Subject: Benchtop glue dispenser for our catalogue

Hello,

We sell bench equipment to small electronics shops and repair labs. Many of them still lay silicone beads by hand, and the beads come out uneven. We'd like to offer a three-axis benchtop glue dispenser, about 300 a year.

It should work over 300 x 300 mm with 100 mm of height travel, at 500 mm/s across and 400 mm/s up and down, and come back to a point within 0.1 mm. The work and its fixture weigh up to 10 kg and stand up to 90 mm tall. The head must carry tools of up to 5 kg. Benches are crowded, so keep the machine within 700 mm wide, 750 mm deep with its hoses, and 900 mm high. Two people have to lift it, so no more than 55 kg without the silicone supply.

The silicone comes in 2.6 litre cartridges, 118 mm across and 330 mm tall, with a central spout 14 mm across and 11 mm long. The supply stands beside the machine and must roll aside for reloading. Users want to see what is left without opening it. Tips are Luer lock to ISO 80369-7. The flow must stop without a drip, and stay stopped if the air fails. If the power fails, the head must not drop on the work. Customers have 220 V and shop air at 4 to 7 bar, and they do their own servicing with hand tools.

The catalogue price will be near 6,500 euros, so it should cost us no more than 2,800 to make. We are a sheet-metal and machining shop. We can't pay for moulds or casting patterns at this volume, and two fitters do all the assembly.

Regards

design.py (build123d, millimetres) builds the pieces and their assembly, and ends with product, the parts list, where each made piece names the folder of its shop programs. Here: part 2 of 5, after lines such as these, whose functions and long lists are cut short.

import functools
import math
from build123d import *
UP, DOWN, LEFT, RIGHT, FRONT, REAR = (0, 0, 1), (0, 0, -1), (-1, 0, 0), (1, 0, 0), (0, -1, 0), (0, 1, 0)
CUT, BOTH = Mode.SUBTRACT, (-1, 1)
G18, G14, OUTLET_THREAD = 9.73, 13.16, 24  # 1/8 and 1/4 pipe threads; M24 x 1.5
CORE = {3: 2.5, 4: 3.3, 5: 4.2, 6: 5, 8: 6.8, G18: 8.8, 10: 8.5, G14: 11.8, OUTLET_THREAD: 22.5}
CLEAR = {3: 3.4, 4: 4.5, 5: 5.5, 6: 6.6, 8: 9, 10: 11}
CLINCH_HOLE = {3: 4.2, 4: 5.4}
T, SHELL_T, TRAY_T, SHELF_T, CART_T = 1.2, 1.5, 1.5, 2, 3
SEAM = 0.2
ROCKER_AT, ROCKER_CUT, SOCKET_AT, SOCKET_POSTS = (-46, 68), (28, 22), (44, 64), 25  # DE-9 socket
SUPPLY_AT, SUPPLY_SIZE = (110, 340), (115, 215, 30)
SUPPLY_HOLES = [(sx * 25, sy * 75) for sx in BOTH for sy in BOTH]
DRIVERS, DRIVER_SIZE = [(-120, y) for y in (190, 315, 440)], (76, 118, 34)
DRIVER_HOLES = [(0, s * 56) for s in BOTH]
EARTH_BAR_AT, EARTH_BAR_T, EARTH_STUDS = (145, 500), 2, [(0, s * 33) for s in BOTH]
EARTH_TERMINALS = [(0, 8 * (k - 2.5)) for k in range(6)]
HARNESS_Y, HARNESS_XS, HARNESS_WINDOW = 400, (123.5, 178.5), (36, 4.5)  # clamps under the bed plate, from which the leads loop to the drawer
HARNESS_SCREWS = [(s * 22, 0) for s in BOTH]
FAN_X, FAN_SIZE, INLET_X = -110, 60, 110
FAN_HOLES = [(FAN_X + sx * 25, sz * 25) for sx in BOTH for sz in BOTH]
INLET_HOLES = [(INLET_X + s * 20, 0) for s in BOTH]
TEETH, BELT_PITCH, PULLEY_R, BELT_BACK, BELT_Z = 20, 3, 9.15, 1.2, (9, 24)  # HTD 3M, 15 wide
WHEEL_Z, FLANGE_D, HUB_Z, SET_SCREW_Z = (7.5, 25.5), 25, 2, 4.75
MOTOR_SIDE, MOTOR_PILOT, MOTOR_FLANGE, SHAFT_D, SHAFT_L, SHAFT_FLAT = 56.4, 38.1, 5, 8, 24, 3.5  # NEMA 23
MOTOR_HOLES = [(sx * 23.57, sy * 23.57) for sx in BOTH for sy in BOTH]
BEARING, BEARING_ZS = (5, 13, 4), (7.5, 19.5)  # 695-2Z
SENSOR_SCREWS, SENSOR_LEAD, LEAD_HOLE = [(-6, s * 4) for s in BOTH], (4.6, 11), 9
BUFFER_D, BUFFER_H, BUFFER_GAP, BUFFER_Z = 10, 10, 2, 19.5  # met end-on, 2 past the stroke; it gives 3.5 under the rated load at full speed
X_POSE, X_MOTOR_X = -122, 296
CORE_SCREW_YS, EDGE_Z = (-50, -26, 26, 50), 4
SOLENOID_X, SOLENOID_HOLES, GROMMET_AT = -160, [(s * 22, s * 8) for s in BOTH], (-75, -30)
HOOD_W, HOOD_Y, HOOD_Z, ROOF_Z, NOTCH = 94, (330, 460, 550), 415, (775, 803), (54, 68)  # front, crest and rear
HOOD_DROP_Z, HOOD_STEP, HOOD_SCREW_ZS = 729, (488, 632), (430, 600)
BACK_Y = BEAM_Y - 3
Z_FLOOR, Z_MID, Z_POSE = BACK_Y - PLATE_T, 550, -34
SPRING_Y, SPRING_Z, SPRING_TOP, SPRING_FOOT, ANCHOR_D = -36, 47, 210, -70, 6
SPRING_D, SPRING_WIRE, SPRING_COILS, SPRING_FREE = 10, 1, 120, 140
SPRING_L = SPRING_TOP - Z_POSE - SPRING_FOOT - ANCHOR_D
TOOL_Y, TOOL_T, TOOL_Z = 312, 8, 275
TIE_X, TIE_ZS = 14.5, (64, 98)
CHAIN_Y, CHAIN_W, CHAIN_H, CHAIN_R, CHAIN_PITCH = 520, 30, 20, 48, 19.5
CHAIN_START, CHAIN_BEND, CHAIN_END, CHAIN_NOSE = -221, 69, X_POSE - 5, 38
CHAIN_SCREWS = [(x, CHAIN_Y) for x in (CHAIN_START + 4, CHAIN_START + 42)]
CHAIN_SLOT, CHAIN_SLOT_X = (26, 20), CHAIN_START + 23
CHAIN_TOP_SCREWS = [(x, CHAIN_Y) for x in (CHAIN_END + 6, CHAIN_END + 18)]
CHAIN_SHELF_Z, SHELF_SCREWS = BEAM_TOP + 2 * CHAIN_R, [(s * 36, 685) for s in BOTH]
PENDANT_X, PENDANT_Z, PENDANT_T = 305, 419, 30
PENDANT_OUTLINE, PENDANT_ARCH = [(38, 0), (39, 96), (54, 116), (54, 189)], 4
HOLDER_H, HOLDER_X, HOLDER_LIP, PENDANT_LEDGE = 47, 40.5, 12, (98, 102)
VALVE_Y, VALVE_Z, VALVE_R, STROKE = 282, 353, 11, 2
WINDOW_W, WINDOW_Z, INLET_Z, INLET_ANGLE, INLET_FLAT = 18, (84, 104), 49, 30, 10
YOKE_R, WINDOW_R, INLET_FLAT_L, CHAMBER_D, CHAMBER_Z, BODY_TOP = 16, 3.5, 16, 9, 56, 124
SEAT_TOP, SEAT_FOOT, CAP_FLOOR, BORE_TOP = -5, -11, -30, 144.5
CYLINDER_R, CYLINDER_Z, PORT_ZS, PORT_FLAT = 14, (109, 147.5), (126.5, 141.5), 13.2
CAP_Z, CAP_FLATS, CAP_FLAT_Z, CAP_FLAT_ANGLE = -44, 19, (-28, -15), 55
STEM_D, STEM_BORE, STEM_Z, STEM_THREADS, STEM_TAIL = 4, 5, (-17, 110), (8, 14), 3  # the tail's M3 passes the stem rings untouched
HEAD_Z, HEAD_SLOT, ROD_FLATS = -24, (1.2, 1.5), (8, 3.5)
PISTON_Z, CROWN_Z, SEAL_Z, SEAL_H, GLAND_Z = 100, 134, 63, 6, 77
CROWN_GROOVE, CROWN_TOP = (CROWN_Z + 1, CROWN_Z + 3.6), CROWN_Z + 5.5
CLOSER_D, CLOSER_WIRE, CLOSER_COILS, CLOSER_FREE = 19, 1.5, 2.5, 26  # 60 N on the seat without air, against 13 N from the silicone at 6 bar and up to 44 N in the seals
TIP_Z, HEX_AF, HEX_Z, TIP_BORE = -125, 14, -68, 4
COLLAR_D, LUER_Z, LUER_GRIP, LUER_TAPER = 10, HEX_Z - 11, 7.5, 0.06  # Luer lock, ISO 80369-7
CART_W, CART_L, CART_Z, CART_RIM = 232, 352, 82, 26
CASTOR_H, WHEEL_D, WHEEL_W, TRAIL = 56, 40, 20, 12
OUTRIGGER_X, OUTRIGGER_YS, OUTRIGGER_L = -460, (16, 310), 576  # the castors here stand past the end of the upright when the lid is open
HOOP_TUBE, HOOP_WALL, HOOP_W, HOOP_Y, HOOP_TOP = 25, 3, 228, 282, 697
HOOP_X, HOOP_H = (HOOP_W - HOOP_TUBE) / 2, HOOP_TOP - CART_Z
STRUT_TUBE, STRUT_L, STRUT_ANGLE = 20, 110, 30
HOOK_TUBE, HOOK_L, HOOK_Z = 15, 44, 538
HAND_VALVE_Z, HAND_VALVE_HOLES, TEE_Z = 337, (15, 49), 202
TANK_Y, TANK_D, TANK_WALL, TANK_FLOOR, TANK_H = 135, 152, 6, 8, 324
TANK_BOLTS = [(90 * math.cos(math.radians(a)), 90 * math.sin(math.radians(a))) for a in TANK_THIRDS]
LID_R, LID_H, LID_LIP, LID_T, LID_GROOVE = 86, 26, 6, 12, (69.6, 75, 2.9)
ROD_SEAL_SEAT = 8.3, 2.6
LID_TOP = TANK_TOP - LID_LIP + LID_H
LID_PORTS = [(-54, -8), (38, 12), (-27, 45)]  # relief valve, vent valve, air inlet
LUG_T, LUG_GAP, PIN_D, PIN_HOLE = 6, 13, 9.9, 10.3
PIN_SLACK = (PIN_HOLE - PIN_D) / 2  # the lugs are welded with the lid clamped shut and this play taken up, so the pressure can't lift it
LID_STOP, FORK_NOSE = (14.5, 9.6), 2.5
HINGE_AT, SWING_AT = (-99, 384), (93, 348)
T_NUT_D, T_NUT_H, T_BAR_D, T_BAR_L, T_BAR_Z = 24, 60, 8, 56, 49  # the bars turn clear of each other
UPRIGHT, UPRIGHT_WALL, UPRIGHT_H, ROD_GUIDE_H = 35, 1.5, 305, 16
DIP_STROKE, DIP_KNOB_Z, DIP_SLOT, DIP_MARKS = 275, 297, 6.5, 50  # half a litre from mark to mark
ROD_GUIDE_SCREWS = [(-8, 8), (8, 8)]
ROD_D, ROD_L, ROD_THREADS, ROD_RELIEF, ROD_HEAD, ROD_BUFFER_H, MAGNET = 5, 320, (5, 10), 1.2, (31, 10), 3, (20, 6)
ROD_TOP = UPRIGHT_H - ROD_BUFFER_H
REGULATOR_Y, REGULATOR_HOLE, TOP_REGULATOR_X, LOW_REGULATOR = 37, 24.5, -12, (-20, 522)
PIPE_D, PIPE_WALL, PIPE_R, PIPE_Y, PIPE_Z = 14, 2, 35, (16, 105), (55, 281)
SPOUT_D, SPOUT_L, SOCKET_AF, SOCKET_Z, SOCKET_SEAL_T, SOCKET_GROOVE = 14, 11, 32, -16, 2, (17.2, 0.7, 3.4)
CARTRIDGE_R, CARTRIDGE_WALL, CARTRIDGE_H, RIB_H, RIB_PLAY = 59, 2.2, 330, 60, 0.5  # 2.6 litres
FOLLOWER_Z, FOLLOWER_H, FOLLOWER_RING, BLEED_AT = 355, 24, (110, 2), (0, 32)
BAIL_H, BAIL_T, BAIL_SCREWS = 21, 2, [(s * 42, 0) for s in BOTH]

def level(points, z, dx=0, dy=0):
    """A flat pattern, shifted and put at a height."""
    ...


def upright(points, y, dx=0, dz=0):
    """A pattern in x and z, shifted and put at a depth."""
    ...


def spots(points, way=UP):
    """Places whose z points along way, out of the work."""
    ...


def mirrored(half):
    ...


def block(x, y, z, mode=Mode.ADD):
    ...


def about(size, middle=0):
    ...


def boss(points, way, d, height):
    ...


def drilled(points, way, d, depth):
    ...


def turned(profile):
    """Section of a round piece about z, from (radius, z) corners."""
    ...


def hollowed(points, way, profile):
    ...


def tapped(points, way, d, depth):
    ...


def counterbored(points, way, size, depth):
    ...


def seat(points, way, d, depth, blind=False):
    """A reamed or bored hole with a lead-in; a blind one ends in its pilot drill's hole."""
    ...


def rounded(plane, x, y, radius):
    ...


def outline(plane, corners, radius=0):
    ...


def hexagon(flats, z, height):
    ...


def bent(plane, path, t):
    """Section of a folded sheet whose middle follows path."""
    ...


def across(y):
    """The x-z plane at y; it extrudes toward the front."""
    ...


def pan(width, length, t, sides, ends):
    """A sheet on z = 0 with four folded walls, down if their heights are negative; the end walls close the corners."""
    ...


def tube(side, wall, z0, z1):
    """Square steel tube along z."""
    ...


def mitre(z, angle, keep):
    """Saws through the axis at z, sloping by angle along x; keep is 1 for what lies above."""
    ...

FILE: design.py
def roof(inset):
    """The hood's three upper corners, inset from its outside, from its front bottom edge; it is flat over the motor's brake."""
    (crest, depth), (eave, top) = (y - HOOD_Y[0] for y in HOOD_Y[1:]), (z - HOOD_Z for z in ROOF_Z)
    slope = math.atan2(top - eave, crest)
    return [(inset, eave + inset * math.tan(slope) - inset / math.cos(slope)), (crest + inset * math.tan(slope / 2), top - inset), (depth - inset, top - inset)]


def make_hood():
    front, crest, rear = roof(T / 2)
    with BuildPart() as hood:
        extrude(bent(Plane.YZ, [(front[0], 0), front, crest, rear, (rear[0], HOOD_DROP_Z - HOOD_Z)], T), HOOD_W / 2, both=True)
        block(about(NOTCH[0]), (0, T), (0, NOTCH[1]), CUT)
    return hood.part


def make_hood_side():
    (front, crest, rear), back, drop = roof(T), BACK_Y - HOOD_Y[0], HOOD_DROP_Z - HOOD_Z
    y, z = HOOD_STEP[0] - HOOD_Y[0], HOOD_STEP[1] - HOOD_Z
    with BuildPart() as side:
        extrude(outline(Plane.YZ, [(T, 0), (back, 0), (back, z), (y, z), (y, drop), (rear[0], drop), rear, crest, front], T), T / 2, both=True)
        drilled([(T / 2, Z_FLOOR - EDGE_Z - HOOD_Y[0], z - HOOD_Z) for z in HOOD_SCREW_ZS], RIGHT, CLEAR[3], T)
    return side.part


def make_chain_shelf():
    t = SHELF_T
    with BuildPart() as shelf:
        extrude(bent(Plane.YZ, [(t / 2, -28), (t / 2, -t / 2), (CHAIN_Y + CHAIN_W / 2 + 3 - BACK_Y, -t / 2)], t), 43, both=True)
        drilled(upright(SHELF_SCREWS, 0, dz=-CHAIN_SHELF_Z), FRONT, CLEAR[4], t)
        drilled(level(CHAIN_TOP_SCREWS, 0, -X_POSE, -BACK_Y), UP, CLINCH_HOLE[3], t)
    return shelf.part


def make_balance_spring():
    with BuildPart() as spring:
        boss([(0, 0, 0)], UP, SPRING_D, SPRING_L)
        drilled([(0, 0, 0)], DOWN, SPRING_D - 2 * SPRING_WIRE, SPRING_L)
    return spring.part


# ---------------------------------------------------------------- suck-back valve

BODY_OUTSIDE = [(8.3, -8), (9, -7.3), (9, -2), (8.2, -2), (8.2, 0), (VALVE_R, 0), (VALVE_R, 77), (YOKE_R, 81), (YOKE_R, 108.5), (YOKE_R - 0.5, 109), (11.2, 109), (11.2, 111),
                (12, 111), (12, 114.8), (11.3, 115.5), (10.45, 115.5), (10.45, 120), (8.8, 120), (8.8, 122.6), (10.45, 122.6), (10.45, BODY_TOP - 0.4), (10.05, BODY_TOP)]  # M18 x 1, M24 x 1
BODY_INSIDE = [(5.9, BODY_TOP), (5.5, BODY_TOP - 0.4), (5.5, 90), (5, 90), (5, 75.5), (4.5, 75.5), (4.5, SEAL_Z), (STEM_BORE / 2, SEAL_Z), (STEM_BORE / 2, CHAMBER_Z),
               (CHAMBER_D / 2, CHAMBER_Z), (CHAMBER_D / 2, SEAT_TOP), (7, SEAT_TOP), (7, -7.7), (7.3, -8)]  # M10 x 1
INLET_WAY = (math.sin(math.radians(INLET_ANGLE)), -math.cos(math.radians(INLET_ANGLE)), 0)
INLET = Plane((INLET_FLAT * INLET_WAY[0], INLET_FLAT * INLET_WAY[1], INLET_Z), x_dir=UP, z_dir=INLET_WAY)


def make_valve_body():
    with BuildPart() as body:
        revolve(turned(BODY_OUTSIDE + BODY_INSIDE), Axis.Z)
        extrude(rounded(Plane.XZ, about(WINDOW_W), WINDOW_Z, WINDOW_R), YOKE_R, both=True, mode=CUT)
        with Locations(INLET):
            Box(INLET_FLAT_L, 2 * VALVE_R, 3, align=(Align.CENTER, Align.CENTER, Align.MIN), mode=CUT)
        drilled([INLET.origin], INLET_WAY, G18, 7.7)  # Rp 1/8 of ISO 7-1: a taper stud seals in its thread, 6.5 deep at most
        drilled([INLET.origin], INLET_WAY, CORE[G18], 9)
    return body.part


def make_air_cylinder():
    r, (z0, z1) = CYLINDER_R, CYLINDER_Z
    with BuildPart() as cylinder:
        revolve(turned([(12.3, z0), (r, z0), (r, z1 - 1), (r - 1, z1), (0, z1), (0, BORE_TOP), (10, BORE_TOP), (10, 131), (10.5, 129.5), (10.5, 119), (10.9, 118.2),
                        (11.5, 118.2), (11.5, 116.5), (12, 116.5), (12, z0 + 0.3)]), Axis.Z)  # wider at the lower port, so that the piston's ring passes it untouched
        block((-r, -PORT_FLAT), about(2 * r), CYLINDER_Z, CUT)
        drilled([(-PORT_FLAT, 0, z) for z in PORT_ZS], LEFT, 5, 4.5)
    return cylinder.part


PISTON_FLATS = [((s * ROD_FLATS[0] / 2, s * CYLINDER_R), about(2 * CYLINDER_R), (PISTON_Z, PISTON_Z + ROD_FLATS[1])) for s in BOTH]  # a spanner holds them through the body's window


def make_piston():
    rod, z, collar, (low, high) = 5.47, PISTON_Z, BODY_TOP + STROKE, CROWN_GROOVE  # 0.06 of play in the body
    with BuildPart() as piston:
        revolve(turned([(0, z), (rod - 0.5, z), (rod, z + 0.5), (rod, 116), (4.25, 116), (4.25, 118), (rod, 118), (rod, collar), (7.7, collar), (7.7, CROWN_Z), (9.75, CROWN_Z), (9.95, CROWN_Z + 0.2),
                        (9.95, low), (8.3, low), (8.3, high), (9.95, high), (9.95, CROWN_TOP - 0.4), (9.55, CROWN_TOP), (0, CROWN_TOP)]), Axis.Z)
        tapped([(0, 0, z)], DOWN, STEM_TAIL, 11.5)
        for flat in PISTON_FLATS:
            block(*flat, CUT)
    return piston.part


def make_closing_spring():
    with BuildPart() as spring:
        boss([(0, 0, 0)], UP, CLOSER_D, CROWN_Z - BODY_TOP)
        drilled([(0, 0, 0)], DOWN, CLOSER_D - 2 * CLOSER_WIRE, CROWN_Z - BODY_TOP)
    return spring.part


def make_stem():
    r, tail, (z0, z1) = STEM_D / 2, STEM_TAIL / 2, STEM_Z
    neck = z1 - STEM_THREADS[1] - 1
    with BuildPart() as stem:
        revolve(turned([(0, z0), (r - 0.5, z0), (r, z0 + 0.5), (r, neck - 2), (tail, neck), (tail, z1 - 0.4), (tail - 0.4, z1), (0, z1)]), Axis.Z)
    return stem.part


DRIVER_SLOT = (-4, 4), about(HEAD_SLOT[0]), (HEAD_Z, HEAD_Z + HEAD_SLOT[1])  # a screwdriver turns head and stem out of the piston


def make_stem_head():  # screwed on the stem
    with BuildPart() as head:
        revolve(turned([(0, HEAD_Z), (3, HEAD_Z), (4, HEAD_Z + 2), (4, -11.7), (2.6, -10.3), (0, -10.3)]), Axis.Z)
        tapped([(0, 0, -10.3)], UP, STEM_D, 7.5)
        block(*DRIVER_SLOT, CUT)
    return head.part


def make_valve_seat():
    with BuildPart() as ring:
        revolve(turned([(3.3, SEAT_FOOT), (6.98, SEAT_FOOT), (6.98, SEAT_TOP - 0.3), (6.68, SEAT_TOP), (3, SEAT_TOP), (3, SEAT_FOOT + 0.3)]), Axis.Z)
    return ring.part


def make_seal_housing():
    with BuildPart() as housing:
        revolve(turned([(2.05, 0), (4.18, 0), (4.48, 0.3), (4.48, SEAL_H), (3.25, SEAL_H), (3.25, SEAL_H - 2), (2.05, SEAL_H - 2)]), Axis.Z)
    return housing.part


def make_seal_washer():
    with BuildPart() as washer:
        boss([(0, 0, 0)], UP, 8.96, GLAND_Z - SEAL_Z - 2 * SEAL_H)
        drilled([(0, 0, 0)], DOWN, 4.1, GLAND_Z - SEAL_Z - 2 * SEAL_H)
    return washer.part


TOMMY_WAYS = [tuple(Vector(REAR).rotate(Axis.Z, a)) for a in range(0, 360, 60)]  # a pin turns the nut through the body's window


def make_gland_nut():
    neck = 10  # leaves 1.8 to draw the packing up before the hexagon meets the window's corners
    with BuildPart() as nut:
        revolve(turned([(0, 0), (4.3, 0), (5, 0.7), (5, neck - 2), (4.2, neck - 2), (4.2, neck), (0, neck)]), Axis.Z)  # M10 x 1
        hexagon(HEX_AF, neck, 4)
        drilled([(0, 0, 0)], DOWN, 4.2, neck + 4)
        for x, y, z in TOMMY_WAYS:
            drilled([(x * HEX_AF / 2, y * HEX_AF / 2, neck + 2)], (x, y, z), 2, 5.5)
    return nut.part


def make_outlet_cap():
    r = VALVE_R
    with BuildPart() as cap:
        revolve(turned([(G18 / 2, CAP_Z), (r - 3, CAP_Z), (r, CAP_Z + 4), (r, -0.8), (r - 0.5, -0.3), (9.3, -0.3), (9, -0.6), (9, -9), (8.5, -9), (8.5, SEAT_FOOT), (5.5, SEAT_FOOT), (5.5, CAP_FLOOR),
                        (CORE[G18] / 2, CAP_FLOOR), (CORE[G18] / 2, CAP_Z + 10), (G18 / 2, CAP_Z + 10)]), Axis.Z)  # M18 x 1
        for s in BOTH:
            block((s * CAP_FLATS / 2, s * r), about(2 * r), CAP_FLAT_Z, CUT)
    return cap.part


def make_tip_adapter():
    r = G18 / 2
    with BuildPart() as adapter:
        hexagon(HEX_AF, HEX_Z, CAP_Z - HEX_Z)
        revolve(turned([(0, CAP_Z), (4.1, CAP_Z), (4.1, CAP_Z + 2), (r, CAP_Z + 2), (r, CAP_Z + 7.3), (r - 0.7, CAP_Z + 8), (0, CAP_Z + 8)]), Axis.Z)
        tapped([(0, 0, HEX_Z)], DOWN, 6, 8)
        drilled([(0, 0, HEX_Z)], DOWN, TIP_BORE, CAP_Z + 8 - HEX_Z)
    return adapter.part


# ---------------------------------------------------------------- feed cart


def make_platform():
    with BuildPart() as platform:
        pan(CART_W, CART_L, CART_T, -CART_RIM, -CART_RIM)
        drilled(level(TANK_BOLTS, 0, dy=TANK_Y - CART_L / 2), UP, CLEAR[8], CART_T)
        drilled([(0, TANK_Y - CART_L / 2, 0)], UP, SOCKET_AF + 14, CART_T)  # for the outlet socket and its spanner
        extrude(rounded(Plane.XY, about(PIPE_D + 1), about(40, TANK_Y + PIPE_Y[1] + 8 - CART_L / 2), 7), -CART_T, mode=CUT)  # steadies the outlet pipe
    return platform.part


BOSS_H = CART_Z - CART_T - CASTOR_H


def make_castor_boss():
    with BuildPart() as spacer:
        revolve(turned([(5, 0), (12, 0), (12.5, 0.5), (12.5, BOSS_H), (5, BOSS_H)]), Axis.Z)
    return spacer.part


def make_outrigger():  # lies across the platform and keeps the cart from tipping under its open lid
    with BuildPart() as bar:
        tube(HOOP_TUBE, HOOP_WALL, 0, OUTRIGGER_L)
    return bar.part


def make_outrigger_boss():
    height = BOSS_H + CART_T
    with BuildPart() as spacer:
        revolve(turned([(5, 0), (12, 0), (12.5, 0.5), (12.5, height), (5, height)]), Axis.Z)
    return spacer.part


def make_left_post():
    with BuildPart() as post:  # +x is the outer side
        tube(HOOP_TUBE, HOOP_WALL, 0, HOOP_H + 1)
        mitre(HOOP_H - HOOP_TUBE / 2, 45, -1)
    return post.part


POST_HOLES = [HAND_VALVE_Z + z - CART_Z for z in HAND_VALVE_HOLES] + [TEE_Z - CART_Z]


def make_right_post():
    with BuildPart() as post:
        add(make_left_post())
        drilled([(-HOOP_TUBE / 2, 0, z) for z in POST_HOLES], LEFT, 3, HOOP_WALL)
    return post.part


def make_hoop_bar():
    with BuildPart() as bar:  # +x is its top
        tube(HOOP_TUBE, HOOP_WALL, -HOOP_W, HOOP_W)
        mitre(HOOP_X, 45, -1)
        mitre(-HOOP_X, -45, 1)
    return bar.part


def make_strut():
    with BuildPart() as strut:
        tube(STRUT_TUBE, SHELL_T, -STRUT_TUBE, STRUT_L + STRUT_TUBE)
        mitre(0, STRUT_ANGLE, 1)
        mitre(STRUT_L, STRUT_ANGLE - 90, -1)
    return strut.part


def make_hose_rest():
    with BuildPart() as rest:
        tube(HOOK_TUBE, SHELL_T, *about(HOOK_L))
    return rest.part


def make_tank_floor():
    with BuildPart() as floor:
        with BuildSketch():
            Circle(TANK_D / 2 + 3)
            with PolarLocations(math.hypot(*TANK_BOLTS[0]) - 10, 3, start_angle=-90):
                SlotCenterToCenter(20, 26)
        extrude(amount=TANK_FLOOR)
        drilled(level(TANK_BOLTS, 0), DOWN, CLEAR[8], TANK_FLOOR)
        drilled([(0, 0, 0)], DOWN, OUTLET_THREAD, TANK_FLOOR)
    return floor.part


def make_tank_tube():
    with BuildPart() as shell:
        boss([(0, 0, 0)], UP, TANK_D, TANK_H)
        drilled([(0, 0, 0)], DOWN, TANK_D - 2 * TANK_WALL, TANK_H)
    return shell.part


def make_centring_rib():  # three of them lead the cartridge's spout into the outlet socket
    inner, wall = CARTRIDGE_R + RIB_PLAY, TANK_D / 2 - TANK_WALL - SEAM
    with BuildPart() as rib:
        extrude(outline(Plane.XZ, [(inner, 0), (wall, 0), (wall, RIB_H), (wall - 0.8, RIB_H), (inner, SPOUT_L + 7)]), LUG_T / 2, both=True)
    return rib.part


def make_outlet_socket():  # z = 0 under the tank's floor; it screws out for cleaning
    r, bore, top, (groove, low, high) = OUTLET_THREAD / 2, SPOUT_D / 2 + 0.1, TANK_FLOOR, SOCKET_GROOVE
    with BuildPart() as socket:
        hexagon(SOCKET_AF, SOCKET_Z, -SOCKET_Z - SOCKET_SEAL_T)
        revolve(turned([(0, -SOCKET_SEAL_T), (r - 1.1, -SOCKET_SEAL_T), (r - 1.1, 0.5), (r, 0.5), (r, top - 1), (r - 1, top), (0, top)]), Axis.Z)
        hollowed([(0, 0, 0)], UP, [(0, top), (bore + 2, top), (bore, top - 3), (bore, high), (groove / 2, high), (groove / 2, low), (bore, low), (bore, top - SPOUT_L - 1), (0, top - SPOUT_L - 1)])
        drilled([(0, 0, SOCKET_Z)], DOWN, G14, 10)
        drilled([(0, 0, SOCKET_Z)], DOWN, CORE[G14], top - SOCKET_Z)
    return socket.part


def make_outlet_pipe():  # it comes off at both ends, and can be rodded from either
    reach, rise = PIPE_Y[1] - PIPE_Y[0], PIPE_Z[1] - PIPE_Z[0]
    with BuildPart() as pipe:
        with BuildLine(Plane.YZ):
            FilletPolyline((0, 0), (reach, 0), (reach, rise), radius=PIPE_R)
        with BuildSketch(Plane.XZ):
            Circle(PIPE_D / 2)
            Circle(PIPE_D / 2 - PIPE_WALL, mode=CUT)
        sweep()
    return pipe.part


def foot_on(radius):
    """Where a lug beside the hinge line meets a round wall."""
    return math.sqrt(radius**2 - (LUG_GAP / 2) ** 2)


def lug(corners, radius, t, pulled=0):
    """A plate in x-z about its pin, which the load draws to the top (1) or the bottom (-1) of its hole; the corners away from the weld are round."""
    with BuildSketch(Plane.XZ) as plate:
        Polygon(*corners, align=None)
        fillet([v for v in plate.vertices() if v.X > 0], radius)
        if pulled:
            with Locations((0, -pulled * PIN_SLACK)):
                Circle(PIN_HOLE / 2, mode=CUT)
    extrude(plate.sketch, t / 2, both=True)


def make_hinge_lug():
    wall, (x, z) = TANK_D / 2 + HINGE_AT[0], LID_STOP
    with BuildPart() as plate:
        lug([(wall, -38), (-11, -20), (12.5, -12.5), (12.5, 12.5), (-x, 12.5), (-x, z), (wall, z)], 10, 2 * LUG_T, 1)
    return plate.part


def make_lid_stop():  # the ears' heels meet it with the lid past its balance
    with BuildPart() as stop:
        block((TANK_D / 2 + HINGE_AT[0], -LID_STOP[0]), about(LUG_GAP + 2 * LUG_T), (0, LUG_T))
    return stop.part


def make_clamp_lug():
    wall = foot_on(TANK_D / 2) - SWING_AT[0]
    with BuildPart() as plate:
        lug([(wall, -22), (13, -18), (13, 13), (wall, 13)], 8, LUG_T, 1)
    return plate.part


def make_lid_ear():
    wall, top = foot_on(LID_R) + HINGE_AT[0], LID_TOP - HINGE_AT[1]
    with BuildPart() as plate:
        lug([(wall, -16), (12, -13), (12, top), (wall, top)], 9, LUG_T, -1)
    return plate.part


def make_lid_fork():
    wall = foot_on(LID_R) - SWING_AT[0]
    with BuildPart() as plate:
        lug([(wall, -LID_H), (17, -LID_H), (17, FORK_NOSE), (13, FORK_NOSE), (13, 0), (wall, 0)], 1, LUG_T)  # the nose keeps the T-nut on until the lid has vented
    return plate.part


def make_lid():
    inner, outer, deep = LID_GROOVE
    lip = TANK_D / 2 + 1.5
    with BuildPart() as lid:
        revolve(turned([(0, LID_H), (LID_R - 2, LID_H), (LID_R, LID_H - 2), (LID_R, 0), (lip + 1, 0), (lip, 1), (lip, LID_LIP), (outer, LID_LIP), (outer, LID_LIP + deep),
                        (inner, LID_LIP + deep), (inner, LID_LIP), (67, LID_LIP), (67, LID_H - LID_T), (0, LID_H - LID_T)]), Axis.Z)
        drilled(level(LID_PORTS, LID_H), UP, G18, LID_T)
        drilled([(0, 0, LID_H)], UP, ROD_D + 0.2, LID_T)
        drilled([(0, 0, LID_H)], UP, *ROD_SEAL_SEAT)
        tapped(level(ROD_GUIDE_SCREWS, LID_H), UP, 4, 6)
    return lid.part


PIN_GRIP = LUG_GAP + 2 * LUG_T + 0.5


def make_hinge_pin():
    r = PIN_D / 2
    with BuildPart() as pin:
        revolve(turned([(0, -3), (6.5, -3), (7, -2.5), (7, 0), (r, 0), (r, PIN_GRIP), (4, PIN_GRIP), (4, PIN_GRIP + 1.05), (r, PIN_GRIP + 1.05), (r, PIN_GRIP + 3), (r - 0.5, PIN_GRIP + 3.5), (0, PIN_GRIP + 3.5)]), Axis.Z)
    return pin.part


def make_t_nut():
    r = T_NUT_D / 2
    with BuildPart() as nut:
        revolve(turned([(0, 0), (r - 0.5, 0), (r, 0.5), (r, T_NUT_H - 1), (r - 1, T_NUT_H), (0, T_NUT_H)]), Axis.Z)
        tapped([(0, 0, 0)], DOWN, 10, 30)
        drilled([(r, 0, T_BAR_Z)], RIGHT, T_BAR_D + 0.1, T_NUT_D)
    return nut.part


def make_t_bar():
    r, z = T_BAR_D / 2, T_BAR_L / 2
    with BuildPart() as bar:
        revolve(turned([(0, -z), (r - 1, -z), (r, 1 - z), (r, z - 1), (r - 1, z), (0, z)]), Axis.Z)
    return bar.part


def make_rod_guide():
    side = UPRIGHT - 2 * UPRIGHT_WALL - 0.2
    with BuildPart() as guide:
        extrude(rounded(Plane.XY, about(side), about(side), 2), ROD_GUIDE_H)
        seat([(0, 0, ROD_GUIDE_H)], UP, ROD_D + 0.1, ROD_GUIDE_H)
        counterbored(level(ROD_GUIDE_SCREWS, ROD_GUIDE_H), UP, 4, ROD_GUIDE_H)
        drilled([(side / 2, 0, ROD_GUIDE_H / 2)], RIGHT, 4, side / 2)  # for the brake pad and its screw
        tapped([(0, -side / 2, ROD_GUIDE_H / 2)], FRONT, 4, 8)
    return guide.part


DIP_WAY = (-UPRIGHT / 2, UPRIGHT_WALL + 0.5 - UPRIGHT / 2), about(DIP_SLOT), about(DIP_STROKE + DIP_SLOT, DIP_KNOB_Z - DIP_STROKE / 2), DIP_SLOT / 2


def make_upright():
    with BuildPart() as guard:
        tube(UPRIGHT, UPRIGHT_WALL, 0, UPRIGHT_H)
        drilled([(0, -UPRIGHT / 2, ROD_GUIDE_H / 2)], FRONT, CLEAR[4], UPRIGHT_WALL)
        with BuildSketch(Plane.YZ.offset(-UPRIGHT / 2)):  # the level rod's knob runs here
            with Locations((0, DIP_KNOB_Z - DIP_STROKE / 2)):
                SlotCenterToCenter(DIP_STROKE, DIP_SLOT, rotation=90)
        extrude(amount=UPRIGHT_WALL, mode=CUT)
        drilled([(-UPRIGHT / 2, -9, z) for z in range(DIP_KNOB_Z - DIP_STROKE, DIP_KNOB_Z, DIP_MARKS)], LEFT, 2.5, UPRIGHT_WALL)
    return guard.part


def make_upright_cap():
    with BuildPart() as cap:
        x, y, edge = TOP_REGULATOR_X, REGULATOR_Y, UPRIGHT / 2 + 1
        extrude(outline(Plane.XY, [(-edge, 1 - edge), (edge, 1 - edge), (edge, y + 19), (x - 17, y + 19), (x - 17, edge), (-edge, edge - 10)], 2), CART_T)
        drilled([(x, y, 0)], DOWN, REGULATOR_HOLE, CART_T)
    return cap.part


def make_regulator_bracket():
    x = LOW_REGULATOR[0]
    with BuildPart() as bracket:
        extrude(rounded(Plane.XY, (x - 17, 4), (UPRIGHT / 2, REGULATOR_Y + 19), 2), CART_T)
        drilled([(x, REGULATOR_Y, 0)], DOWN, REGULATOR_HOLE, CART_T)
    return bracket.part


def make_follower():  # its ring is squeezed 0.2, so that a hand slides it
    r, groove, (low, high) = CARTRIDGE_R - CARTRIDGE_WALL - 0.3, FOLLOWER_RING[0] / 2, about(3, FOLLOWER_H / 2)
    with BuildPart() as follower:
        revolve(turned([(0, 0), (r - 1, 0), (r, 1), (r, low), (groove, low), (groove, high), (r, high), (r, FOLLOWER_H - 1), (r - 1, FOLLOWER_H), (0, FOLLOWER_H)]), Axis.Z)
        drilled(level([BLEED_AT], FOLLOWER_H), UP, 6, FOLLOWER_H)  # lets the air out from under it, and in when it is drawn out
        tapped(level(BAIL_SCREWS, FOLLOWER_H), UP, 4, 12)
    return follower.part


def make_follower_bail():  # the follower's handle, on which the level rod's magnet holds
    t = BAIL_T
    with BuildPart() as bail:
        extrude(bent(Plane.XZ, mirrored([(50, t / 2), (32, t / 2), (32, BAIL_H - t / 2)]), t), 9, both=True)
        drilled(level(BAIL_SCREWS, t), UP, CLEAR[4], t)
    return bail.part


def make_level_rod():  # pushed down until its magnet takes the bail, it follows the follower; it is parked up to open the lid
    r, stud = ROD_D / 2, ROD_THREADS[0]
    with BuildPart() as rod:
        revolve(turned([(0, 0), (1.6, 0), (2, 0.4), (2, stud - ROD_RELIEF), (1.5, stud - ROD_RELIEF), (1.5, stud), (r - 0.2, stud), (r, stud + 0.6), (r, ROD_L - 0.5), (r - 0.5, ROD_L), (0, ROD_L)]), Axis.Z)
    return rod.part


def make_rod_head():  # guides the level rod in the upright
    r, h = ROD_HEAD[0] / 2, ROD_HEAD[1]
    with BuildPart() as head:
        revolve(turned([(ROD_D / 2, 0), (r - 0.5, 0), (r, 0.5), (r, h - 0.5), (r - 0.5, h), (ROD_D / 2, h)]), Axis.Z)
        tapped([(-r, 0, h + DIP_KNOB_Z - ROD_TOP)], LEFT, 4, 8)
    return head.part


# ---------------------------------------------------------------- standard parts

KEY = {3: 2.5, 4: 3, 5: 4, 6: 5, 8: 6}
NUT = {3: (5.5, 2.4), 4: (7, 3.2), 8: (13, 6.8), 10: (16, 8.4)}


def shank(d, length):
    return [(0, -length), (0.39 * d, -length), (d / 2, 0.11 * d - length), (d / 2, 0)]


def key_socket(flats, top, depth):
    with BuildSketch(Plane.XY.offset(top)) as section:
        RegularPolygon(flats / 2, 6, major_radius=False)
    extrude(section.sketch, -depth, mode=CUT)

@functools.cache
def make_cap_screw(d, length):
    r = {3: 5.5, 4: 7, 5: 8.5, 6: 10, 8: 13}[d] / 2
    with BuildPart() as screw:
        revolve(turned(shank(d, length) + [(r, 0), (r, 0.9 * d), (0.9 * r, d), (0, d)]), Axis.Z)
        key_socket(KEY[d], d, 0.55 * d)
    return screw.part


@functools.cache
def make_button_screw(d, length):
    r, h = 0.95 * d, 0.55 * d
    with BuildPart() as screw:
        with BuildSketch(Plane.XZ):
            with BuildLine():
                Polyline((0.4 * d, h), (0, h), *shank(d, length), (r, 0), (r, 0.15 * h))
                RadiusArc((r, 0.15 * h), (0.4 * d, h), -1.1 * d)
            make_face()
        revolve(axis=Axis.Z)
        key_socket(KEY[d] - 0.5, h, 0.6 * h)
    return screw.part


@functools.cache
def make_set_screw(d, length):
    with BuildPart() as screw:
        revolve(turned(shank(d, length) + [(0, 0)]), Axis.Z)
        key_socket(d / 2, 0, 0.4 * length)
    return screw.part


def make_hex_bolt(d, length):
    with BuildPart() as bolt:
        revolve(turned(shank(d, length) + [(0, 0)]), Axis.Z)
        hexagon(NUT[d][0], 0, 5.3)
    return bolt.part


@functools.cache
def make_nut(d, flats, height):
    with BuildPart() as nut:
        hexagon(flats, 0, height)
        drilled([(0, 0, 0)], DOWN, d, height)
    return nut.part


@functools.cache
def make_ring(bore, outside, height):
    with BuildPart() as ring:
        boss([(0, 0, 0)], UP, outside, height)
        drilled([(0, 0, 0)], DOWN, bore, height)
    return ring.part


@functools.cache
def make_clinch_nut(d):
    r, neck, h = {3: 3.15, 4: 3.95}[d], CLINCH_HOLE[d] / 2, d / 2
    with BuildPart() as nut:
        revolve(turned([(d / 2, -0.9), (neck, -0.9), (neck, 0), (r, 0), (r, h), (d / 2, h)]), Axis.Z)
    return nut.part


@functools.cache
def make_dowel(d, length):
    r = d / 2
    with BuildPart() as dowel:
        revolve(turned([(0, 0), (r - 0.4, 0), (r, 0.4), (r, length - 0.4), (r - 0.4, length), (0, length)]), Axis.Z)
    return dowel.part


def make_e_clip(groove, outside, t):
    with BuildPart() as clip:
        add(make_ring(groove, outside, t))
        block((0, outside), about(0.85 * groove), (0, t), CUT)
    return clip.part


@functools.cache
def make_o_ring(bore, cord):
    with BuildPart() as ring:
        Torus((bore + cord) / 2, cord / 2)
    return ring.part


def make_stud_post(d, stud, flats, length, tap):
    """A hexagon spacer with a stud at one end and a tapped hole at the other."""
    with BuildPart() as post:
        hexagon(flats, 0, length)
        boss([(0, 0, 0)], DOWN, d, stud)
        drilled([(0, 0, length)], UP, d, tap)
    return post.part


# ---------------------------------------------------------------- bought units of the axes


def make_rail(rail):
    width, height, length, pitch, count = rail
    with BuildPart() as bar:
        block(about(length), about(width), (0, height))
        for s in BOTH:
            block(about(length), about(2, s * width / 2), about(2, height - 3), CUT)
        holes = [((k - (count - 1) / 2) * pitch, 0, height) for k in range(count)]
        drilled(holes, UP, 3.5, height)
        drilled(holes, UP, 6, 4.5)
    return bar.part


def make_guide_block(rail, guide, holes):
    (width, length, height, under, depth), play = guide, 0.04
    with BuildPart() as carriage:
        block(about(length - 12), about(width), (under, height))
        block(about(length), about(width - 1), (under, height - 0.5))  # end seals
        block(about(length), about(rail[0] + 2 * play), (0, rail[1] + play), CUT)
        for s in BOTH:
            block(about(length), about(2 - 2 * play, s * rail[0] / 2), about(2 - 2 * play, rail[1] - 3))  # ball rows
        drilled(level(holes, height), UP, 3, depth)
    return carriage.part


def make_motor(length, brake=0):
    with BuildPart() as motor:
        extrude(rounded(Plane.XY, about(MOTOR_SIDE), about(MOTOR_SIDE), 4), -length)
        with BuildSketch(Plane.XY.offset(-MOTOR_FLANGE)):
            with Locations(*[(1.15 * x, 1.15 * y) for x, y in MOTOR_HOLES]):
                RectangleRounded(17, 17, 4.5)
        extrude(amount=-length, mode=CUT)
        boss([(0, 0, 0)], UP, MOTOR_PILOT, 1.6)
        drilled(level(MOTOR_HOLES, 0), UP, CLEAR[4], MOTOR_FLANGE)
        drilled([(0, 0, 1.6)], UP, SHAFT_D + 0.06, length - 2)
        drilled([(0, 0, -12)], UP, 34, length - 24)
        block((-MOTOR_SIDE / 2 - 6, -MOTOR_SIDE / 2), about(16), (2 - length, 12 - length))  # keyed socket of the lead
        if brake:  # springs close it when its coil is off
            boss([(0, 0, -length)], DOWN, 50, brake)
            block((-MOTOR_SIDE / 2 - 6, 0), about(10), about(8, 9.5 - length - brake))
    return motor.part


def make_rotor(length):
    with BuildPart() as rotor:
        boss([(0, 0, 5 - length)], UP, SHAFT_D, length - 5 + SHAFT_L)
        boss([(0, 0, 12.05 - length)], UP, 33.6, length - 24.1)
        block((SHAFT_FLAT, SHAFT_D), about(SHAFT_D), (2, SHAFT_L), CUT)
    return rotor.part


def toothed_wheel():
    z0, z1 = WHEEL_Z
    with BuildSketch(Plane.XY.offset(z0)) as section:
        Circle(PULLEY_R)
        with PolarLocations(PULLEY_R - 0.3, TEETH):
            Circle(0.95, mode=CUT)
    extrude(section.sketch, z1 - z0)
    boss([(0, 0, z0), (0, 0, z1 - 1)], UP, FLANGE_D, 1)


def make_idler():
    z0, z1 = WHEEL_Z
    with BuildPart() as idler:
        toothed_wheel()
        drilled([(0, 0, z1)], UP, 11.6, z1)
        seat([(0, 0, z0)], DOWN, BEARING[1] - 0.01, BEARING_ZS[0] + BEARING[2] - z0)  # 0.01 tight on the bearings
        seat([(0, 0, z1)], UP, BEARING[1] - 0.01, z1 - BEARING_ZS[1])
    return idler.part


def make_pulley():
    z0, z1 = WHEEL_Z
    with BuildPart() as pulley:
        toothed_wheel()
        boss([(0, 0, HUB_Z)], UP, 18, z0 - HUB_Z)
        drilled([(0, 0, z1)], UP, SHAFT_D, z1)
        for x, y, z in (RIGHT, REAR):
            drilled([(9 * x, 9 * y, SET_SCREW_Z)], (x, y, z), 3, 6)
    return pulley.part


def make_belt(centres):
    with BuildPart() as belt:
        with BuildSketch(Plane.XY.offset(BELT_Z[0])):
            with Locations((centres / 2, 0)):
                SlotCenterToCenter(centres, 2 * (PULLEY_R + BELT_BACK))
                SlotCenterToCenter(centres, 2 * PULLEY_R, mode=CUT)
        extrude(amount=BELT_Z[1] - BELT_Z[0])
    return belt.part


def make_home_sensor():
    with BuildPart() as sensor:
        block(about(6), about(13.4), (0, 14.5))
        block(about(6), about(5), (5, 14.5), CUT)
        block((-9.5, 0), about(13.4), (0, 3))
        drilled(level(SENSOR_SCREWS, 3), UP, 3.2, 3)
    return sensor.part


def make_buffer():
    with BuildPart() as buffer:
        boss([(0, 0, 0)], UP, BUFFER_D, BUFFER_H)
        boss([(0, 0, 0)], DOWN, 4, 7)
    return buffer.part


def make_spring_anchor(height):
    with BuildPart() as anchor:
        hexagon(7, 0, 1.5)
        boss([(0, 0, 0)], UP, ANCHOR_D, height + 6)
        boss([(0, 0, 0)], DOWN, 4, 7)
        drilled([(ANCHOR_D / 2, 0, height)], RIGHT, 2.5, ANCHOR_D)  # eye for the hook
    return anchor.part


def chain_joints():
    """(x, z, heading) of each pin of the drag chain, from its fixed end; z = 0 on the beam."""
    low, start = CHAIN_H / 2, CHAIN_START + CHAIN_NOSE
    lower, arc, upper = CHAIN_BEND - start, math.pi * CHAIN_R, CHAIN_BEND - CHAIN_END
    count, joints = round((lower + arc + upper) / CHAIN_PITCH), []
    for k in range(count + 1):
        run = k * (lower + arc + upper) / count
        turn = min(max(run - lower, 0), arc) / CHAIN_R
        x = start + min(run, lower) + CHAIN_R * math.sin(turn) - max(run - lower - arc, 0)
        joints.append((x, low + CHAIN_R * (1 - math.cos(turn)), turn))
    return joints


def make_drag_chain():
    joints, h, wall = chain_joints(), CHAIN_H / 2, 3
    edge = lambda side: [(x - side * h * math.sin(a), z + side * h * math.cos(a)) for x, z, a in joints]
    pins = [Location((x, z), math.degrees(a)) for x, z, a in joints[1:-1]]
    links = [Location(((p[0] + q[0]) / 2, (p[1] + q[1]) / 2), math.degrees(math.atan2(q[1] - p[1], q[0] - p[0]))) for p, q in zip(joints, joints[1:])]
    with BuildPart() as chain:
        with BuildSketch(across(CHAIN_W / 2)) as cheek:
            Polygon((CHAIN_START, 0), *edge(-1), *reversed(edge(1)), (CHAIN_START, 3), align=None)
            with Locations(*pins):
                Polygon((0, 4), (2, h + 1), (-2, h + 1), align=None, mode=CUT)
                Circle(2.2, mode=CUT)
        extrude(amount=wall)
        mirror(about=Plane.XZ)
        with BuildSketch(Plane.XZ):  # cross bars
            with Locations(*links[1:-2]):
                with Locations((0, h - 1.5), (0, 1.5 - h)):
                    Rectangle(11, 2)
        extrude(amount=CHAIN_W / 2 - wall, both=True)
        for x0, x1, z in ((CHAIN_START, CHAIN_START + 9, 0), (CHAIN_START + 37, CHAIN_START + 48, 0), (CHAIN_END, CHAIN_END + 24, 2 * CHAIN_R)):
            block((x0, x1), about(CHAIN_W - 2 * wall), (z, z + 2))  # end brackets
        drilled(level(CHAIN_SCREWS, 2, dy=-CHAIN_Y) + level(CHAIN_TOP_SCREWS, 2 * CHAIN_R + 2, dy=-CHAIN_Y), UP, CLEAR[3], 2)
    return chain.part


# ---------------------------------------------------------------- bought electrics


def make_foot():
    with BuildPart() as foot:
        revolve(turned([(0, 3), (22.5, 3), (22.5, 10), (20, 13), (9, 15), (5, 15), (5, 60), (0, 60)]), Axis.Z)
        hexagon(16, 14, 7)
    return foot.part


def make_foot_pad():
    with BuildPart() as pad:
        boss([(0, 0, 0)], UP, 40, 3)
    return pad.part


def make_supply():
    width, length, height = SUPPLY_SIZE
    with BuildPart() as supply:
        block(about(width), about(length), (0, height))
        block(about(width - 4), (-length / 2, 16 - length / 2), (10, height), CUT)
        block(about(88), (2 - length / 2, 14 - length / 2), (10, 20))  # L, N, earth, three -V and three +V
        drilled([(9.5 * k, 8 - length / 2, 20) for k in range(-4, 5)], UP, 6.5, 2)
        drilled([(0, 55, height)], UP, 58, 1.5)  # fan
        drilled(level(SUPPLY_HOLES, 0), DOWN, 4, 5.5)
    return supply.part


def make_driver():
    width, length, height = DRIVER_SIZE
    with BuildPart() as driver:
        block(about(width), about(length), (0, 3))
        block(about(width), about(length - 16), (0, height))
        for y in (-24, 24):
            block((width / 2, width / 2 + 10), about(36, y), (12, 26))  # keyed plugs: signals, and supply with motor
        with Locations((-8, 0, height)):
            with GridLocations(7, 1, 7, 1):
                Box(3, length - 30, 6, mode=CUT)
        drilled(level(DRIVER_HOLES, 3), UP, CLEAR[3], 3)
    return driver.part


def make_fan():
    with BuildPart() as fan:
        extrude(rounded(Plane.XZ, about(FAN_SIZE), about(FAN_SIZE), 4), 15)
        drilled([(0, 0, 0)], REAR, FAN_SIZE - 3, 15)
        boss([(0, 0, 0)], FRONT, 26, 14)
        block(about(FAN_SIZE - 2), (-2, 0), about(3))
        with BuildSketch(across(-4)):
            with PolarLocations(19, 7):
                Rectangle(16, 9)
        extrude(amount=1.5)
        drilled(upright(FAN_HOLES, 0, -FAN_X), REAR, CLEAR[4], 15)
    return fan.part


def make_earth_bar():
    with BuildPart() as bar:
        extrude(rounded(Plane.XY, about(9), about(76), 2), EARTH_BAR_T)
        block(about(8), about(50), (0, 9))
        boss(level(EARTH_TERMINALS, 9), UP, 6, 3)  # a screw for each wire
        drilled(level(EARTH_TERMINALS, 4.5, 4), RIGHT, 4.5, 8)
        drilled(level(EARTH_STUDS, 0), DOWN, CLEAR[4], EARTH_BAR_T)
    return bar.part


def make_harness_clamp():
    width, height = HARNESS_WINDOW
    with BuildPart() as clamp:
        extrude(rounded(Plane.XY, about(52), about(12), 3), height + 2.5)
        block(about(width), about(12), (0, height), CUT)
        drilled(level(HARNESS_SCREWS, 0), DOWN, CLEAR[3], height + 2.5)
    return clamp.part


def make_mains_inlet():
    with BuildPart() as inlet:
        extrude(rounded(Plane.XZ, about(48), about(36), 5), -3)
        extrude(rounded(Plane.XZ, about(28), about(32), 2), 45)
        extrude(outline(across(3), mirrored([(12, -4), (12, 7), (7, 12.5)])), 16, mode=CUT)
        for x, z in ((-7, 2), (7, 2), (0, 6)):
            block(about(2, x), (-13, 0), about(4, z))
        block(about(24), (2, 3), (-14, -7), CUT)  # fuse drawer
        drilled(upright(INLET_HOLES, 3, -INLET_X), REAR, CLEAR[3], 3)
    return inlet.part


def make_rocker_case():
    width, height = ROCKER_CUT
    with BuildPart() as case:
        extrude(rounded(Plane.XZ, about(31), about(25), 1.5), 2)
        block(about(width - 0.2), (0, 22), about(height - 0.2))
        for s in BOTH:
            extrude(outline(Plane.XY, [(s * (width / 2 - 0.1), T), (s * (width / 2 + 0.5), T), (s * (width / 2 - 0.1), 8)]), 4, both=True)
            for z in (-5, 5):
                block(about(0.8, s * 6), (22, 31), about(6.3, z))
        block(about(23), (-2, 4), about(18), CUT)
    return case.part


def make_rocker():
    with BuildPart() as rocker:
        extrude(outline(Plane.XY, [(-11.3, 4), (-11.3, -3), (0, -3.5), (11.3, -7), (11.3, 4)]), 8.8, both=True)
    return rocker.part


def make_pendant_socket():
    with BuildPart() as socket:
        extrude(rounded(Plane.XZ, about(31), about(12.5), 1), -4)
        extrude(outline(Plane.XZ, mirrored([(7.5, -4.2), (9, 4.2)]), 2), 6)
        block(about(19), (4, 12), about(10))
        drilled([(2.77 * k, -6, 1.4) for k in range(-2, 3)] + [(2.77 * (k + 0.5), -6, -1.4) for k in range(-2, 2)], FRONT, 1.1, 4)
        drilled([(s * SOCKET_POSTS / 2, 0, 0) for s in BOTH], FRONT, 3, 4)
    return socket.part


def make_push_button():
    with BuildPart() as button:
        revolve(turned([(0, -32), (8, -32), (8, -20), (9.5, -20), (9.5, 0), (11, 0), (11, 1), (9.5, 2.2), (7.2, 2.2), (7.2, -2), (0, -2)]), Axis.Z)
    return button.part


def make_button_cap():
    with BuildPart() as cap:
        revolve(turned([(0, -2), (7, -2), (7, 2.4), (6, 3), (0, 3)]), Axis.Z)
    return cap.part


def make_stop_switch():
    with BuildPart() as switch:
        revolve(turned([(0, -30), (7.5, -30), (7.5, -16), (8, -16), (8, 0), (11, 0), (11, 8), (0, 8)]), Axis.Z)
    return switch.part


def make_stop_mushroom():
    with BuildPart() as knob:
        revolve(turned([(0, 8), (10.5, 8), (11, 11), (14.5, 13), (14.5, 19), (12.5, 21), (6, 22), (0, 22)]), Axis.Z)
    return knob.part


def key_pad(y):
    with BuildSketch(across(y)) as keys:
        with Locations((0, 44)):
            with GridLocations(14.5, 11.2, 4, 4):
                RectangleRounded(12, 9, 1.5)
        with Locations((0, 84)):
            with GridLocations(14.5, 12, 4, 3):
                RectangleRounded(12, 10, 1.5)
        for x, width in ((-21, 13), (0, 18), (21, 13)):
            with Locations((x, 111)):
                RectangleRounded(width, 9, 1.5)
    return keys.sketch


def pendant_face(y, inset=0):
    """The pendant's outline, arched at both ends."""
    (x0, z0), *waist, (x1, z1) = [(x - inset, z) for x, z in PENDANT_OUTLINE]
    side = [(x0, z0 + PENDANT_ARCH), *waist, (x1, z1 - PENDANT_ARCH)]
    with BuildSketch(across(y)) as face:
        with BuildLine():
            for s in BOTH:
                Polyline(*[(s * x, z) for x, z in side])
            for (x, z), crown in ((side[0], z0), (side[-1], z1)):
                ThreePointArc((-x, z), (0, crown), (x, z))
        make_face()
        fillet(face.vertices(), 9)
    return face.sketch


def make_pendant_front():
    with BuildPart() as shell:
        extrude(pendant_face(-PENDANT_T / 2), PENDANT_T / 2, dir=FRONT)
        fillet(shell.faces().sort_by(Axis.Y)[0].edges(), 4)
        block(about(2 * HOLDER_X + 4), (4 - PENDANT_T, -PENDANT_T / 2), PENDANT_LEDGE)
        block(about(68), (-PENDANT_T, 3 - PENDANT_T), (127, 179), CUT)
        block(about(60), (2 - PENDANT_T, 3.5 - PENDANT_T), (20, 118), CUT)
        extrude(key_pad(2 - PENDANT_T), 2, mode=CUT)
    return shell.part


def make_pendant_back():
    top = PENDANT_OUTLINE[-1][1]
    with BuildPart() as shell:
        extrude(pendant_face(0, 0.5), PENDANT_T / 2, dir=FRONT)
        block(about(2 * HOLDER_X + 4), (-PENDANT_T / 2, -2), PENDANT_LEDGE)
        extrude(outline(across(-6), mirrored([(34, top - 10), (28, top + 24)]), 6), 8, dir=FRONT)
        extrude(outline(across(-6), mirrored([(25, top + 1), (22, top + 17)]), 3), 8, dir=FRONT, mode=CUT)
        drilled([(12 * k, -6, top + 11) for k in (-1, 0, 1)], REAR, 16, 8)  # finger scallops
        extrude(outline(Plane.XY, [(x, y - PENDANT_T / 4) for x, y in mirrored([(8, -4.6), (9.6, 4.6)])], 2), 6, mode=CUT)  # DE-9 socket of its lead
    return shell.part


def make_pendant_display():
    with BuildPart() as display:
        block(about(67.6), (1.5 - PENDANT_T, 3 - PENDANT_T), (127.2, 178.8))
    return display.part


def make_pendant_keys():
    with BuildPart() as keys:
        block(about(59.6), (2 - PENDANT_T, 3.5 - PENDANT_T), (20.2, 117.8))
        extrude(key_pad(2 - PENDANT_T), 2.8)
    return keys.part


def make_grommet():
    with BuildPart() as grommet:
        revolve(turned([(3, -T - 1.5), (6.5, -T - 1.5), (6.5, -T), (5, -T), (5, 0), (6.5, 0), (6.5, 1.5), (3, 1.5)]), Axis.Z)
    return grommet.part


def make_slot_grommet():
    length, width = CHAIN_SLOT
    with BuildPart() as grommet:
        extrude(rounded(Plane.XY, about(length), about(width), 4), -T)
        for z, way in ((0, 1), (-T, -1)):
            extrude(rounded(Plane.XY.offset(z), about(length + 1.8), about(width + 3), 5), way)
        extrude(rounded(Plane.XY, about(length - 2), about(width - 2), 3), 3, both=True, mode=CUT)
    return grommet.part


# ---------------------------------------------------------------- bought air and fluid parts


def make_solenoid_valve():
    with BuildPart() as valve:
        block(about(56), (0, 18), about(27))
        block((28, 70), (0, 22), about(24))  # coil and plug
        for x, way in ((-8, UP), (8, UP), (0, DOWN)):
            boss([(x, 9, 13.5 * way[2])], way, 11, 14)  # push-in fittings
            drilled([(x, 9, 27.5 * way[2])], way, 6, 12)
        boss([(s * 15, 9, -13.5) for s in BOTH], DOWN, 8, 10)  # silencers
        drilled(upright(SOLENOID_HOLES, 18), REAR, CLEAR[3], 18)
    return valve.part


def make_air_elbow(thread, stud, flats, reach):
    """Push-in elbow for 6 mm tube: its stud points to -z, its mouth to +x."""
    with BuildPart() as elbow:
        hexagon(flats, 0, 3)
        boss([(0, 0, 0)], DOWN, thread, stud)
        boss([(0, 0, 3)], UP, 8, reach - 3)
        with Locations((0, 0, reach)):
            Sphere(4.6)
        boss([(0, 0, reach)], RIGHT, 10.5, 11)
        boss([(0, 0, reach)], RIGHT, 8, 14)
        boss([(12.3, 0, reach)], RIGHT, 10.5, 1.7)  # release collar
        drilled([(0, 0, -stud)], DOWN, 2.5, stud + reach)
        drilled([(14, 0, reach)], RIGHT, 6, 15.5)
    return elbow.part


def make_fluid_elbow():
    with BuildPart() as elbow:
        hexagon(13, 0, 5)
        boss([(0, 0, 0)], DOWN, G18, 6.5)
        boss([(0, 0, 5)], UP, 12, 12)
        boss([(-7.5, 0, 17)], RIGHT, 15, 17.5)
        boss([(10, 0, 17)], RIGHT, 16.2, 10)  # the hose's ferrule, and its ribs
        boss([(x, 0, 17) for x in (10, 14, 18)], RIGHT, 17.5, 2)
        drilled([(0, 0, -6.5)], DOWN, 6, 23.5)
        drilled([(20, 0, 17)], RIGHT, 8, 24)
        drilled([(20, 0, 17)], RIGHT, 15, 8)
    return elbow.part


def make_hose_coupling():
    with BuildPart() as coupling:
        hexagon(22, -15, 24)
        boss([(0, 0, 9)], UP, 19, 22)  # the hose's ferrule
        drilled([(0, 0, -15)], DOWN, PIPE_D, 15)
        drilled([(0, 0, 0)], DOWN, 8, 31)
        drilled([(0, 0, 31)], UP, 15, 16)
    return coupling.part


def make_outlet_elbow():
    z = PIPE_Z[0] - CART_Z - SOCKET_Z
    with BuildPart() as elbow:
        boss([(0, 0, -2)], UP, G14, 11)
        block(about(18), (-9, 18), about(18, z))
        with BuildSketch(across(32)):
            with Locations((0, z)):
                RegularPolygon(11, 6, major_radius=False)
        extrude(amount=14)
        drilled([(0, 0, 9)], UP, 8, 9 - z)
        drilled([(0, 32, z)], REAR, 8, 36)
        drilled([(0, 32, z)], REAR, PIPE_D, 32 - PIPE_Y[0])
    return elbow.part


def make_bleed_screw():
    with BuildPart() as screw:
        with BuildSketch():
            Circle(12)
            with PolarLocations(12.2, 24):
                Circle(0.7, mode=CUT)
        extrude(amount=5)
        revolve(turned(shank(6, 25) + [(0, 0)]), Axis.Z)
    return screw.part


def make_rod_buffer():
    with BuildPart() as buffer:
        revolve(turned([(0, 0), (6, 0), (5, -ROD_BUFFER_H), (0, -ROD_BUFFER_H)]), Axis.Z)
    return buffer.part


def make_rod_knob():
    reach = (UPRIGHT - ROD_HEAD[0]) / 2 + 1
    with BuildPart() as knob:
        revolve(turned([(0, -7), (2, -7), (2, 0), (3, 0), (3, reach), (6, reach), (6, reach + 5), (5, reach + 6), (0, reach + 6)]), Axis.Z)
    return knob.part


def luer(z):
    """Radius of the Luer cone at a height."""
    return 2 + LUER_TAPER / 2 * (z - LUER_Z)


def make_luer_nipple():
    r, root = COLLAR_D / 2, HEX_Z - 2.4
    with BuildPart() as nipple:
        revolve(turned([(1.25, LUER_Z), (luer(LUER_Z), LUER_Z), (luer(root), root), (4, root), (4, LUER_Z + 2.1), (r, LUER_Z + 2.1), (r, HEX_Z), (3, HEX_Z), (3, HEX_Z + 6), (1.25, HEX_Z + 6)]), Axis.Z)
    return nipple.part


def make_tip():
    hub = LUER_Z + LUER_GRIP
    with BuildPart() as tip:
        revolve(turned([(0.45, TIP_Z), (0.8, TIP_Z), (3.3, LUER_Z - 6), (3.3, hub - 1), (3.9, hub - 1), (3.9, hub), (luer(hub), hub), (luer(LUER_Z), LUER_Z), (2, LUER_Z - 6)]), Axis.Z)
        for s in BOTH:
            block(about(8), (s * 3.35, s * 4), (hub - 1, hub), CUT)  # leaves the two lugs
    return tip.part


def make_cable_tie():
    back = TOOL_Y + TOOL_T - VALVE_Y
    with BuildPart() as tie:
        with BuildSketch():
            for grow, mode in ((1, Mode.ADD), (0, CUT)):
                add(outline(Plane.XY, mirrored([(TIE_X - 0.5 + grow, -VALVE_R - grow), (TIE_X - 0.5 + grow, back + grow)])), mode=mode)
        extrude(amount=1.5, both=True)
        fillet(tie.edges().filter_by(Axis.Z).group_by(Axis.Y)[1], 11)
        fillet(tie.edges().filter_by(Axis.Z).group_by(Axis.Y)[0], 12)
    return tie.part


def make_castor_fork():
    axle = WHEEL_D / 2
    with BuildPart() as fork:
        boss([(0, 0, CASTOR_H - 11)], UP, 42, 6)
        hexagon(17, CASTOR_H - 5, 5)
        boss([(0, 0, CASTOR_H)], UP, 10, 15)
        for s in BOTH:
            extrude(outline(Plane.YZ.offset(s * 13.5), [(-TRAIL - 7, axle - 7), (-TRAIL + 7, axle - 7), (15, CASTOR_H - 9), (-15, CASTOR_H - 9)], 1), 2.5, both=True)
        boss([(-19, -TRAIL, axle)], RIGHT, 7, 38)
        for s in BOTH:
            boss([(s * 16, -TRAIL, axle)], (s, 0, 0), 10, 2)  # the axle's heads
    return fork.part


def make_castor_wheel():
    with BuildPart() as wheel:
        Cylinder(WHEEL_D / 2, WHEEL_W)
        fillet(wheel.edges().filter_by(GeomType.CIRCLE), 5)
        Cylinder(WHEEL_D / 2 - 6, WHEEL_W + 1.4)  # hub
        Cylinder(3.6, WHEEL_W + 1.4, mode=CUT)
    return wheel.part


SWING_L = 110


def make_swing_bolt():
    with BuildPart() as bolt:
        boss([(0, 6, 0)], FRONT, 20, 12)
        boss([(0, 0, 0)], UP, 10, SWING_L)
        drilled([(0, 6, 0)], REAR, 10, 12)
    return bolt.part


def make_cartridge():
    r, bore, spout = CARTRIDGE_R, CARTRIDGE_R - CARTRIDGE_WALL, SPOUT_D / 2
    with BuildPart() as cartridge:
        revolve(turned([(5, -SPOUT_L), (spout - 0.8, -SPOUT_L), (spout, 2 - SPOUT_L), (spout, 2.4), (r - 4, 2.4), (r - 4, 0), (r - 1.5, 0), (r, 1.5), (r, CARTRIDGE_H), (bore + 1, CARTRIDGE_H),
                        (bore, CARTRIDGE_H - 4), (bore, 5), (5, 5)]), Axis.Z)
    return cartridge.part


REGULATOR_PORT = (18, -24)


def make_regulator():
    half, z = REGULATOR_PORT
    with BuildPart() as regulator:
        extrude(rounded(Plane.XY, about(2 * half), about(30), 4), -38)
        boss([(0, 0, 0)], UP, 24, 9)
        boss([(0, 0, 9)], UP, 12, 10)
        boss([(0, 0, 16)], UP, 14, 3)
        boss([(0, 15, z)], REAR, 26, 10)  # gauge
        for s in BOTH:
            drilled([(s * half, 0, z)], (s, 0, 0), G18, 8)
        drilled([(half, 0, z)], RIGHT, 4, 2 * half)
    return regulator.part


def make_regulator_knob():
    with BuildPart() as knob:
        with BuildSketch(Plane.XY.offset(9)):
            Circle(11)
            with PolarLocations(11.4, 12):
                Circle(1.2, mode=CUT)
        extrude(amount=16)
        drilled([(0, 0, 9)], DOWN, 12, 10)
        drilled([(0, 0, 16)], DOWN, 14, 3)
    return knob.part


RELIEF_EYE = 31


def make_relief_valve():
    with BuildPart() as valve:
        hexagon(14, 0, 9)
        boss([(0, 0, 9)], UP, 10, 11)
        boss([(0, 0, 17)], UP, 12, 3)
        boss([(0, 0, 0)], DOWN, G18, 8)
        drilled([(0, 0, -8)], DOWN, 5, 15)
    return valve.part


def make_relief_cap():
    with BuildPart() as cap:
        revolve(turned([(0, 20), (6, 20), (6, 17), (5, 17), (5, 9), (7.5, 9), (7.5, 24), (5, 28), (2, 28), (2, 33), (0, 33)]), Axis.Z)
        drilled([(2, 0, RELIEF_EYE)], RIGHT, 2, 4)
    return cap.part


def make_relief_ring():
    with BuildPart() as ring:
        with Locations((0, -7, 0)):
            Torus(7, 0.6)
    return ring.part


def make_vent_valve():
    with BuildPart() as valve:
        hexagon(14, 0, 22)
        boss([(0, 0, 0)], DOWN, G18, 8)
        boss([(0, 0, 22)], UP, 10, 5)
        hexagon(13, 27, 4)
        revolve(turned([(0, 31), (5, 31), (3.5, 46), (0, 46)]), Axis.Z)  # silencer
        boss([(0, 0, 12)], FRONT, 8, 11)
        block(about(4), (-14, -11), about(4, 12))  # square of the spindle
        boss([(0, -14, 12)], FRONT, 7, 1.5)
        drilled([(0, 0, -8)], DOWN, 5, 16)
    return valve.part


def make_vent_lever():
    with BuildPart() as lever:
        extrude(rounded(across(-11), (-5, 41), about(10, 12), 3), 3)
        block(about(4), (-14, -11), about(4, 12), CUT)
    return lever.part


def make_hand_valve():
    with BuildPart() as valve:
        block((-18, 0), about(27), (0, 64))
        boss([(-9, 0, 64)], UP, 9, 10)
        extrude(rounded(Plane.XY, (-17.5, -0.5), about(26), 2), -5)  # spring cap
        for z in (24, 40):
            drilled([(-9, -13.5, z)], FRONT, G18, 8)
        drilled([(-18, 0, z) for z in HAND_VALVE_HOLES], LEFT, CLEAR[3], 18)
    return valve.part


def make_hand_valve_knob():
    with BuildPart() as knob:
        revolve(turned([(0, 74), (4.5, 74), (4.5, 85), (8.5, 86), (8.5, 89), (0, 90)]), Axis.Z)
    return knob.part


def make_air_tee():
    with BuildPart() as tee:
        boss([(-6, -9, -18)], UP, 12, 36)
        boss([(-6, -9, -8)], LEFT, 11, 10)
        block((-12, 0), (-9, 4), about(10))
        drilled([(-6, -9, 18)], UP, 6, 36)
        drilled([(-16, -9, -8)], LEFT, 6, 10)
        drilled([(-12, 0, 0)], LEFT, CLEAR[3], 12)
    return tee.part


# ---------------------------------------------------------------- assembly


def on(frames, points, way=UP):
    """Places of a pattern in one frame, or in each of several."""
    return [frame * spot for frame in (frames if isinstance(frames, list) else [frames]) for spot in spots(points, way)]


def at(places, piece):
    return [place * piece for place in places]


def facing(point, x, z):
    return Plane(point, x_dir=x, z_dir=z).location


def batch(name, size=1, k=1):
    """The k-th set of so many copies."""
    return [f"{name}-{size * (k - 1) + i + 1}" for i in range(size)]


def first(*names):
    return [f"{name}-1" for name in names]


def put(copies, way=UP, travel=60):
    return {"put": first(copies) if isinstance(copies, str) else copies, "from": list(way), "travel": travel}
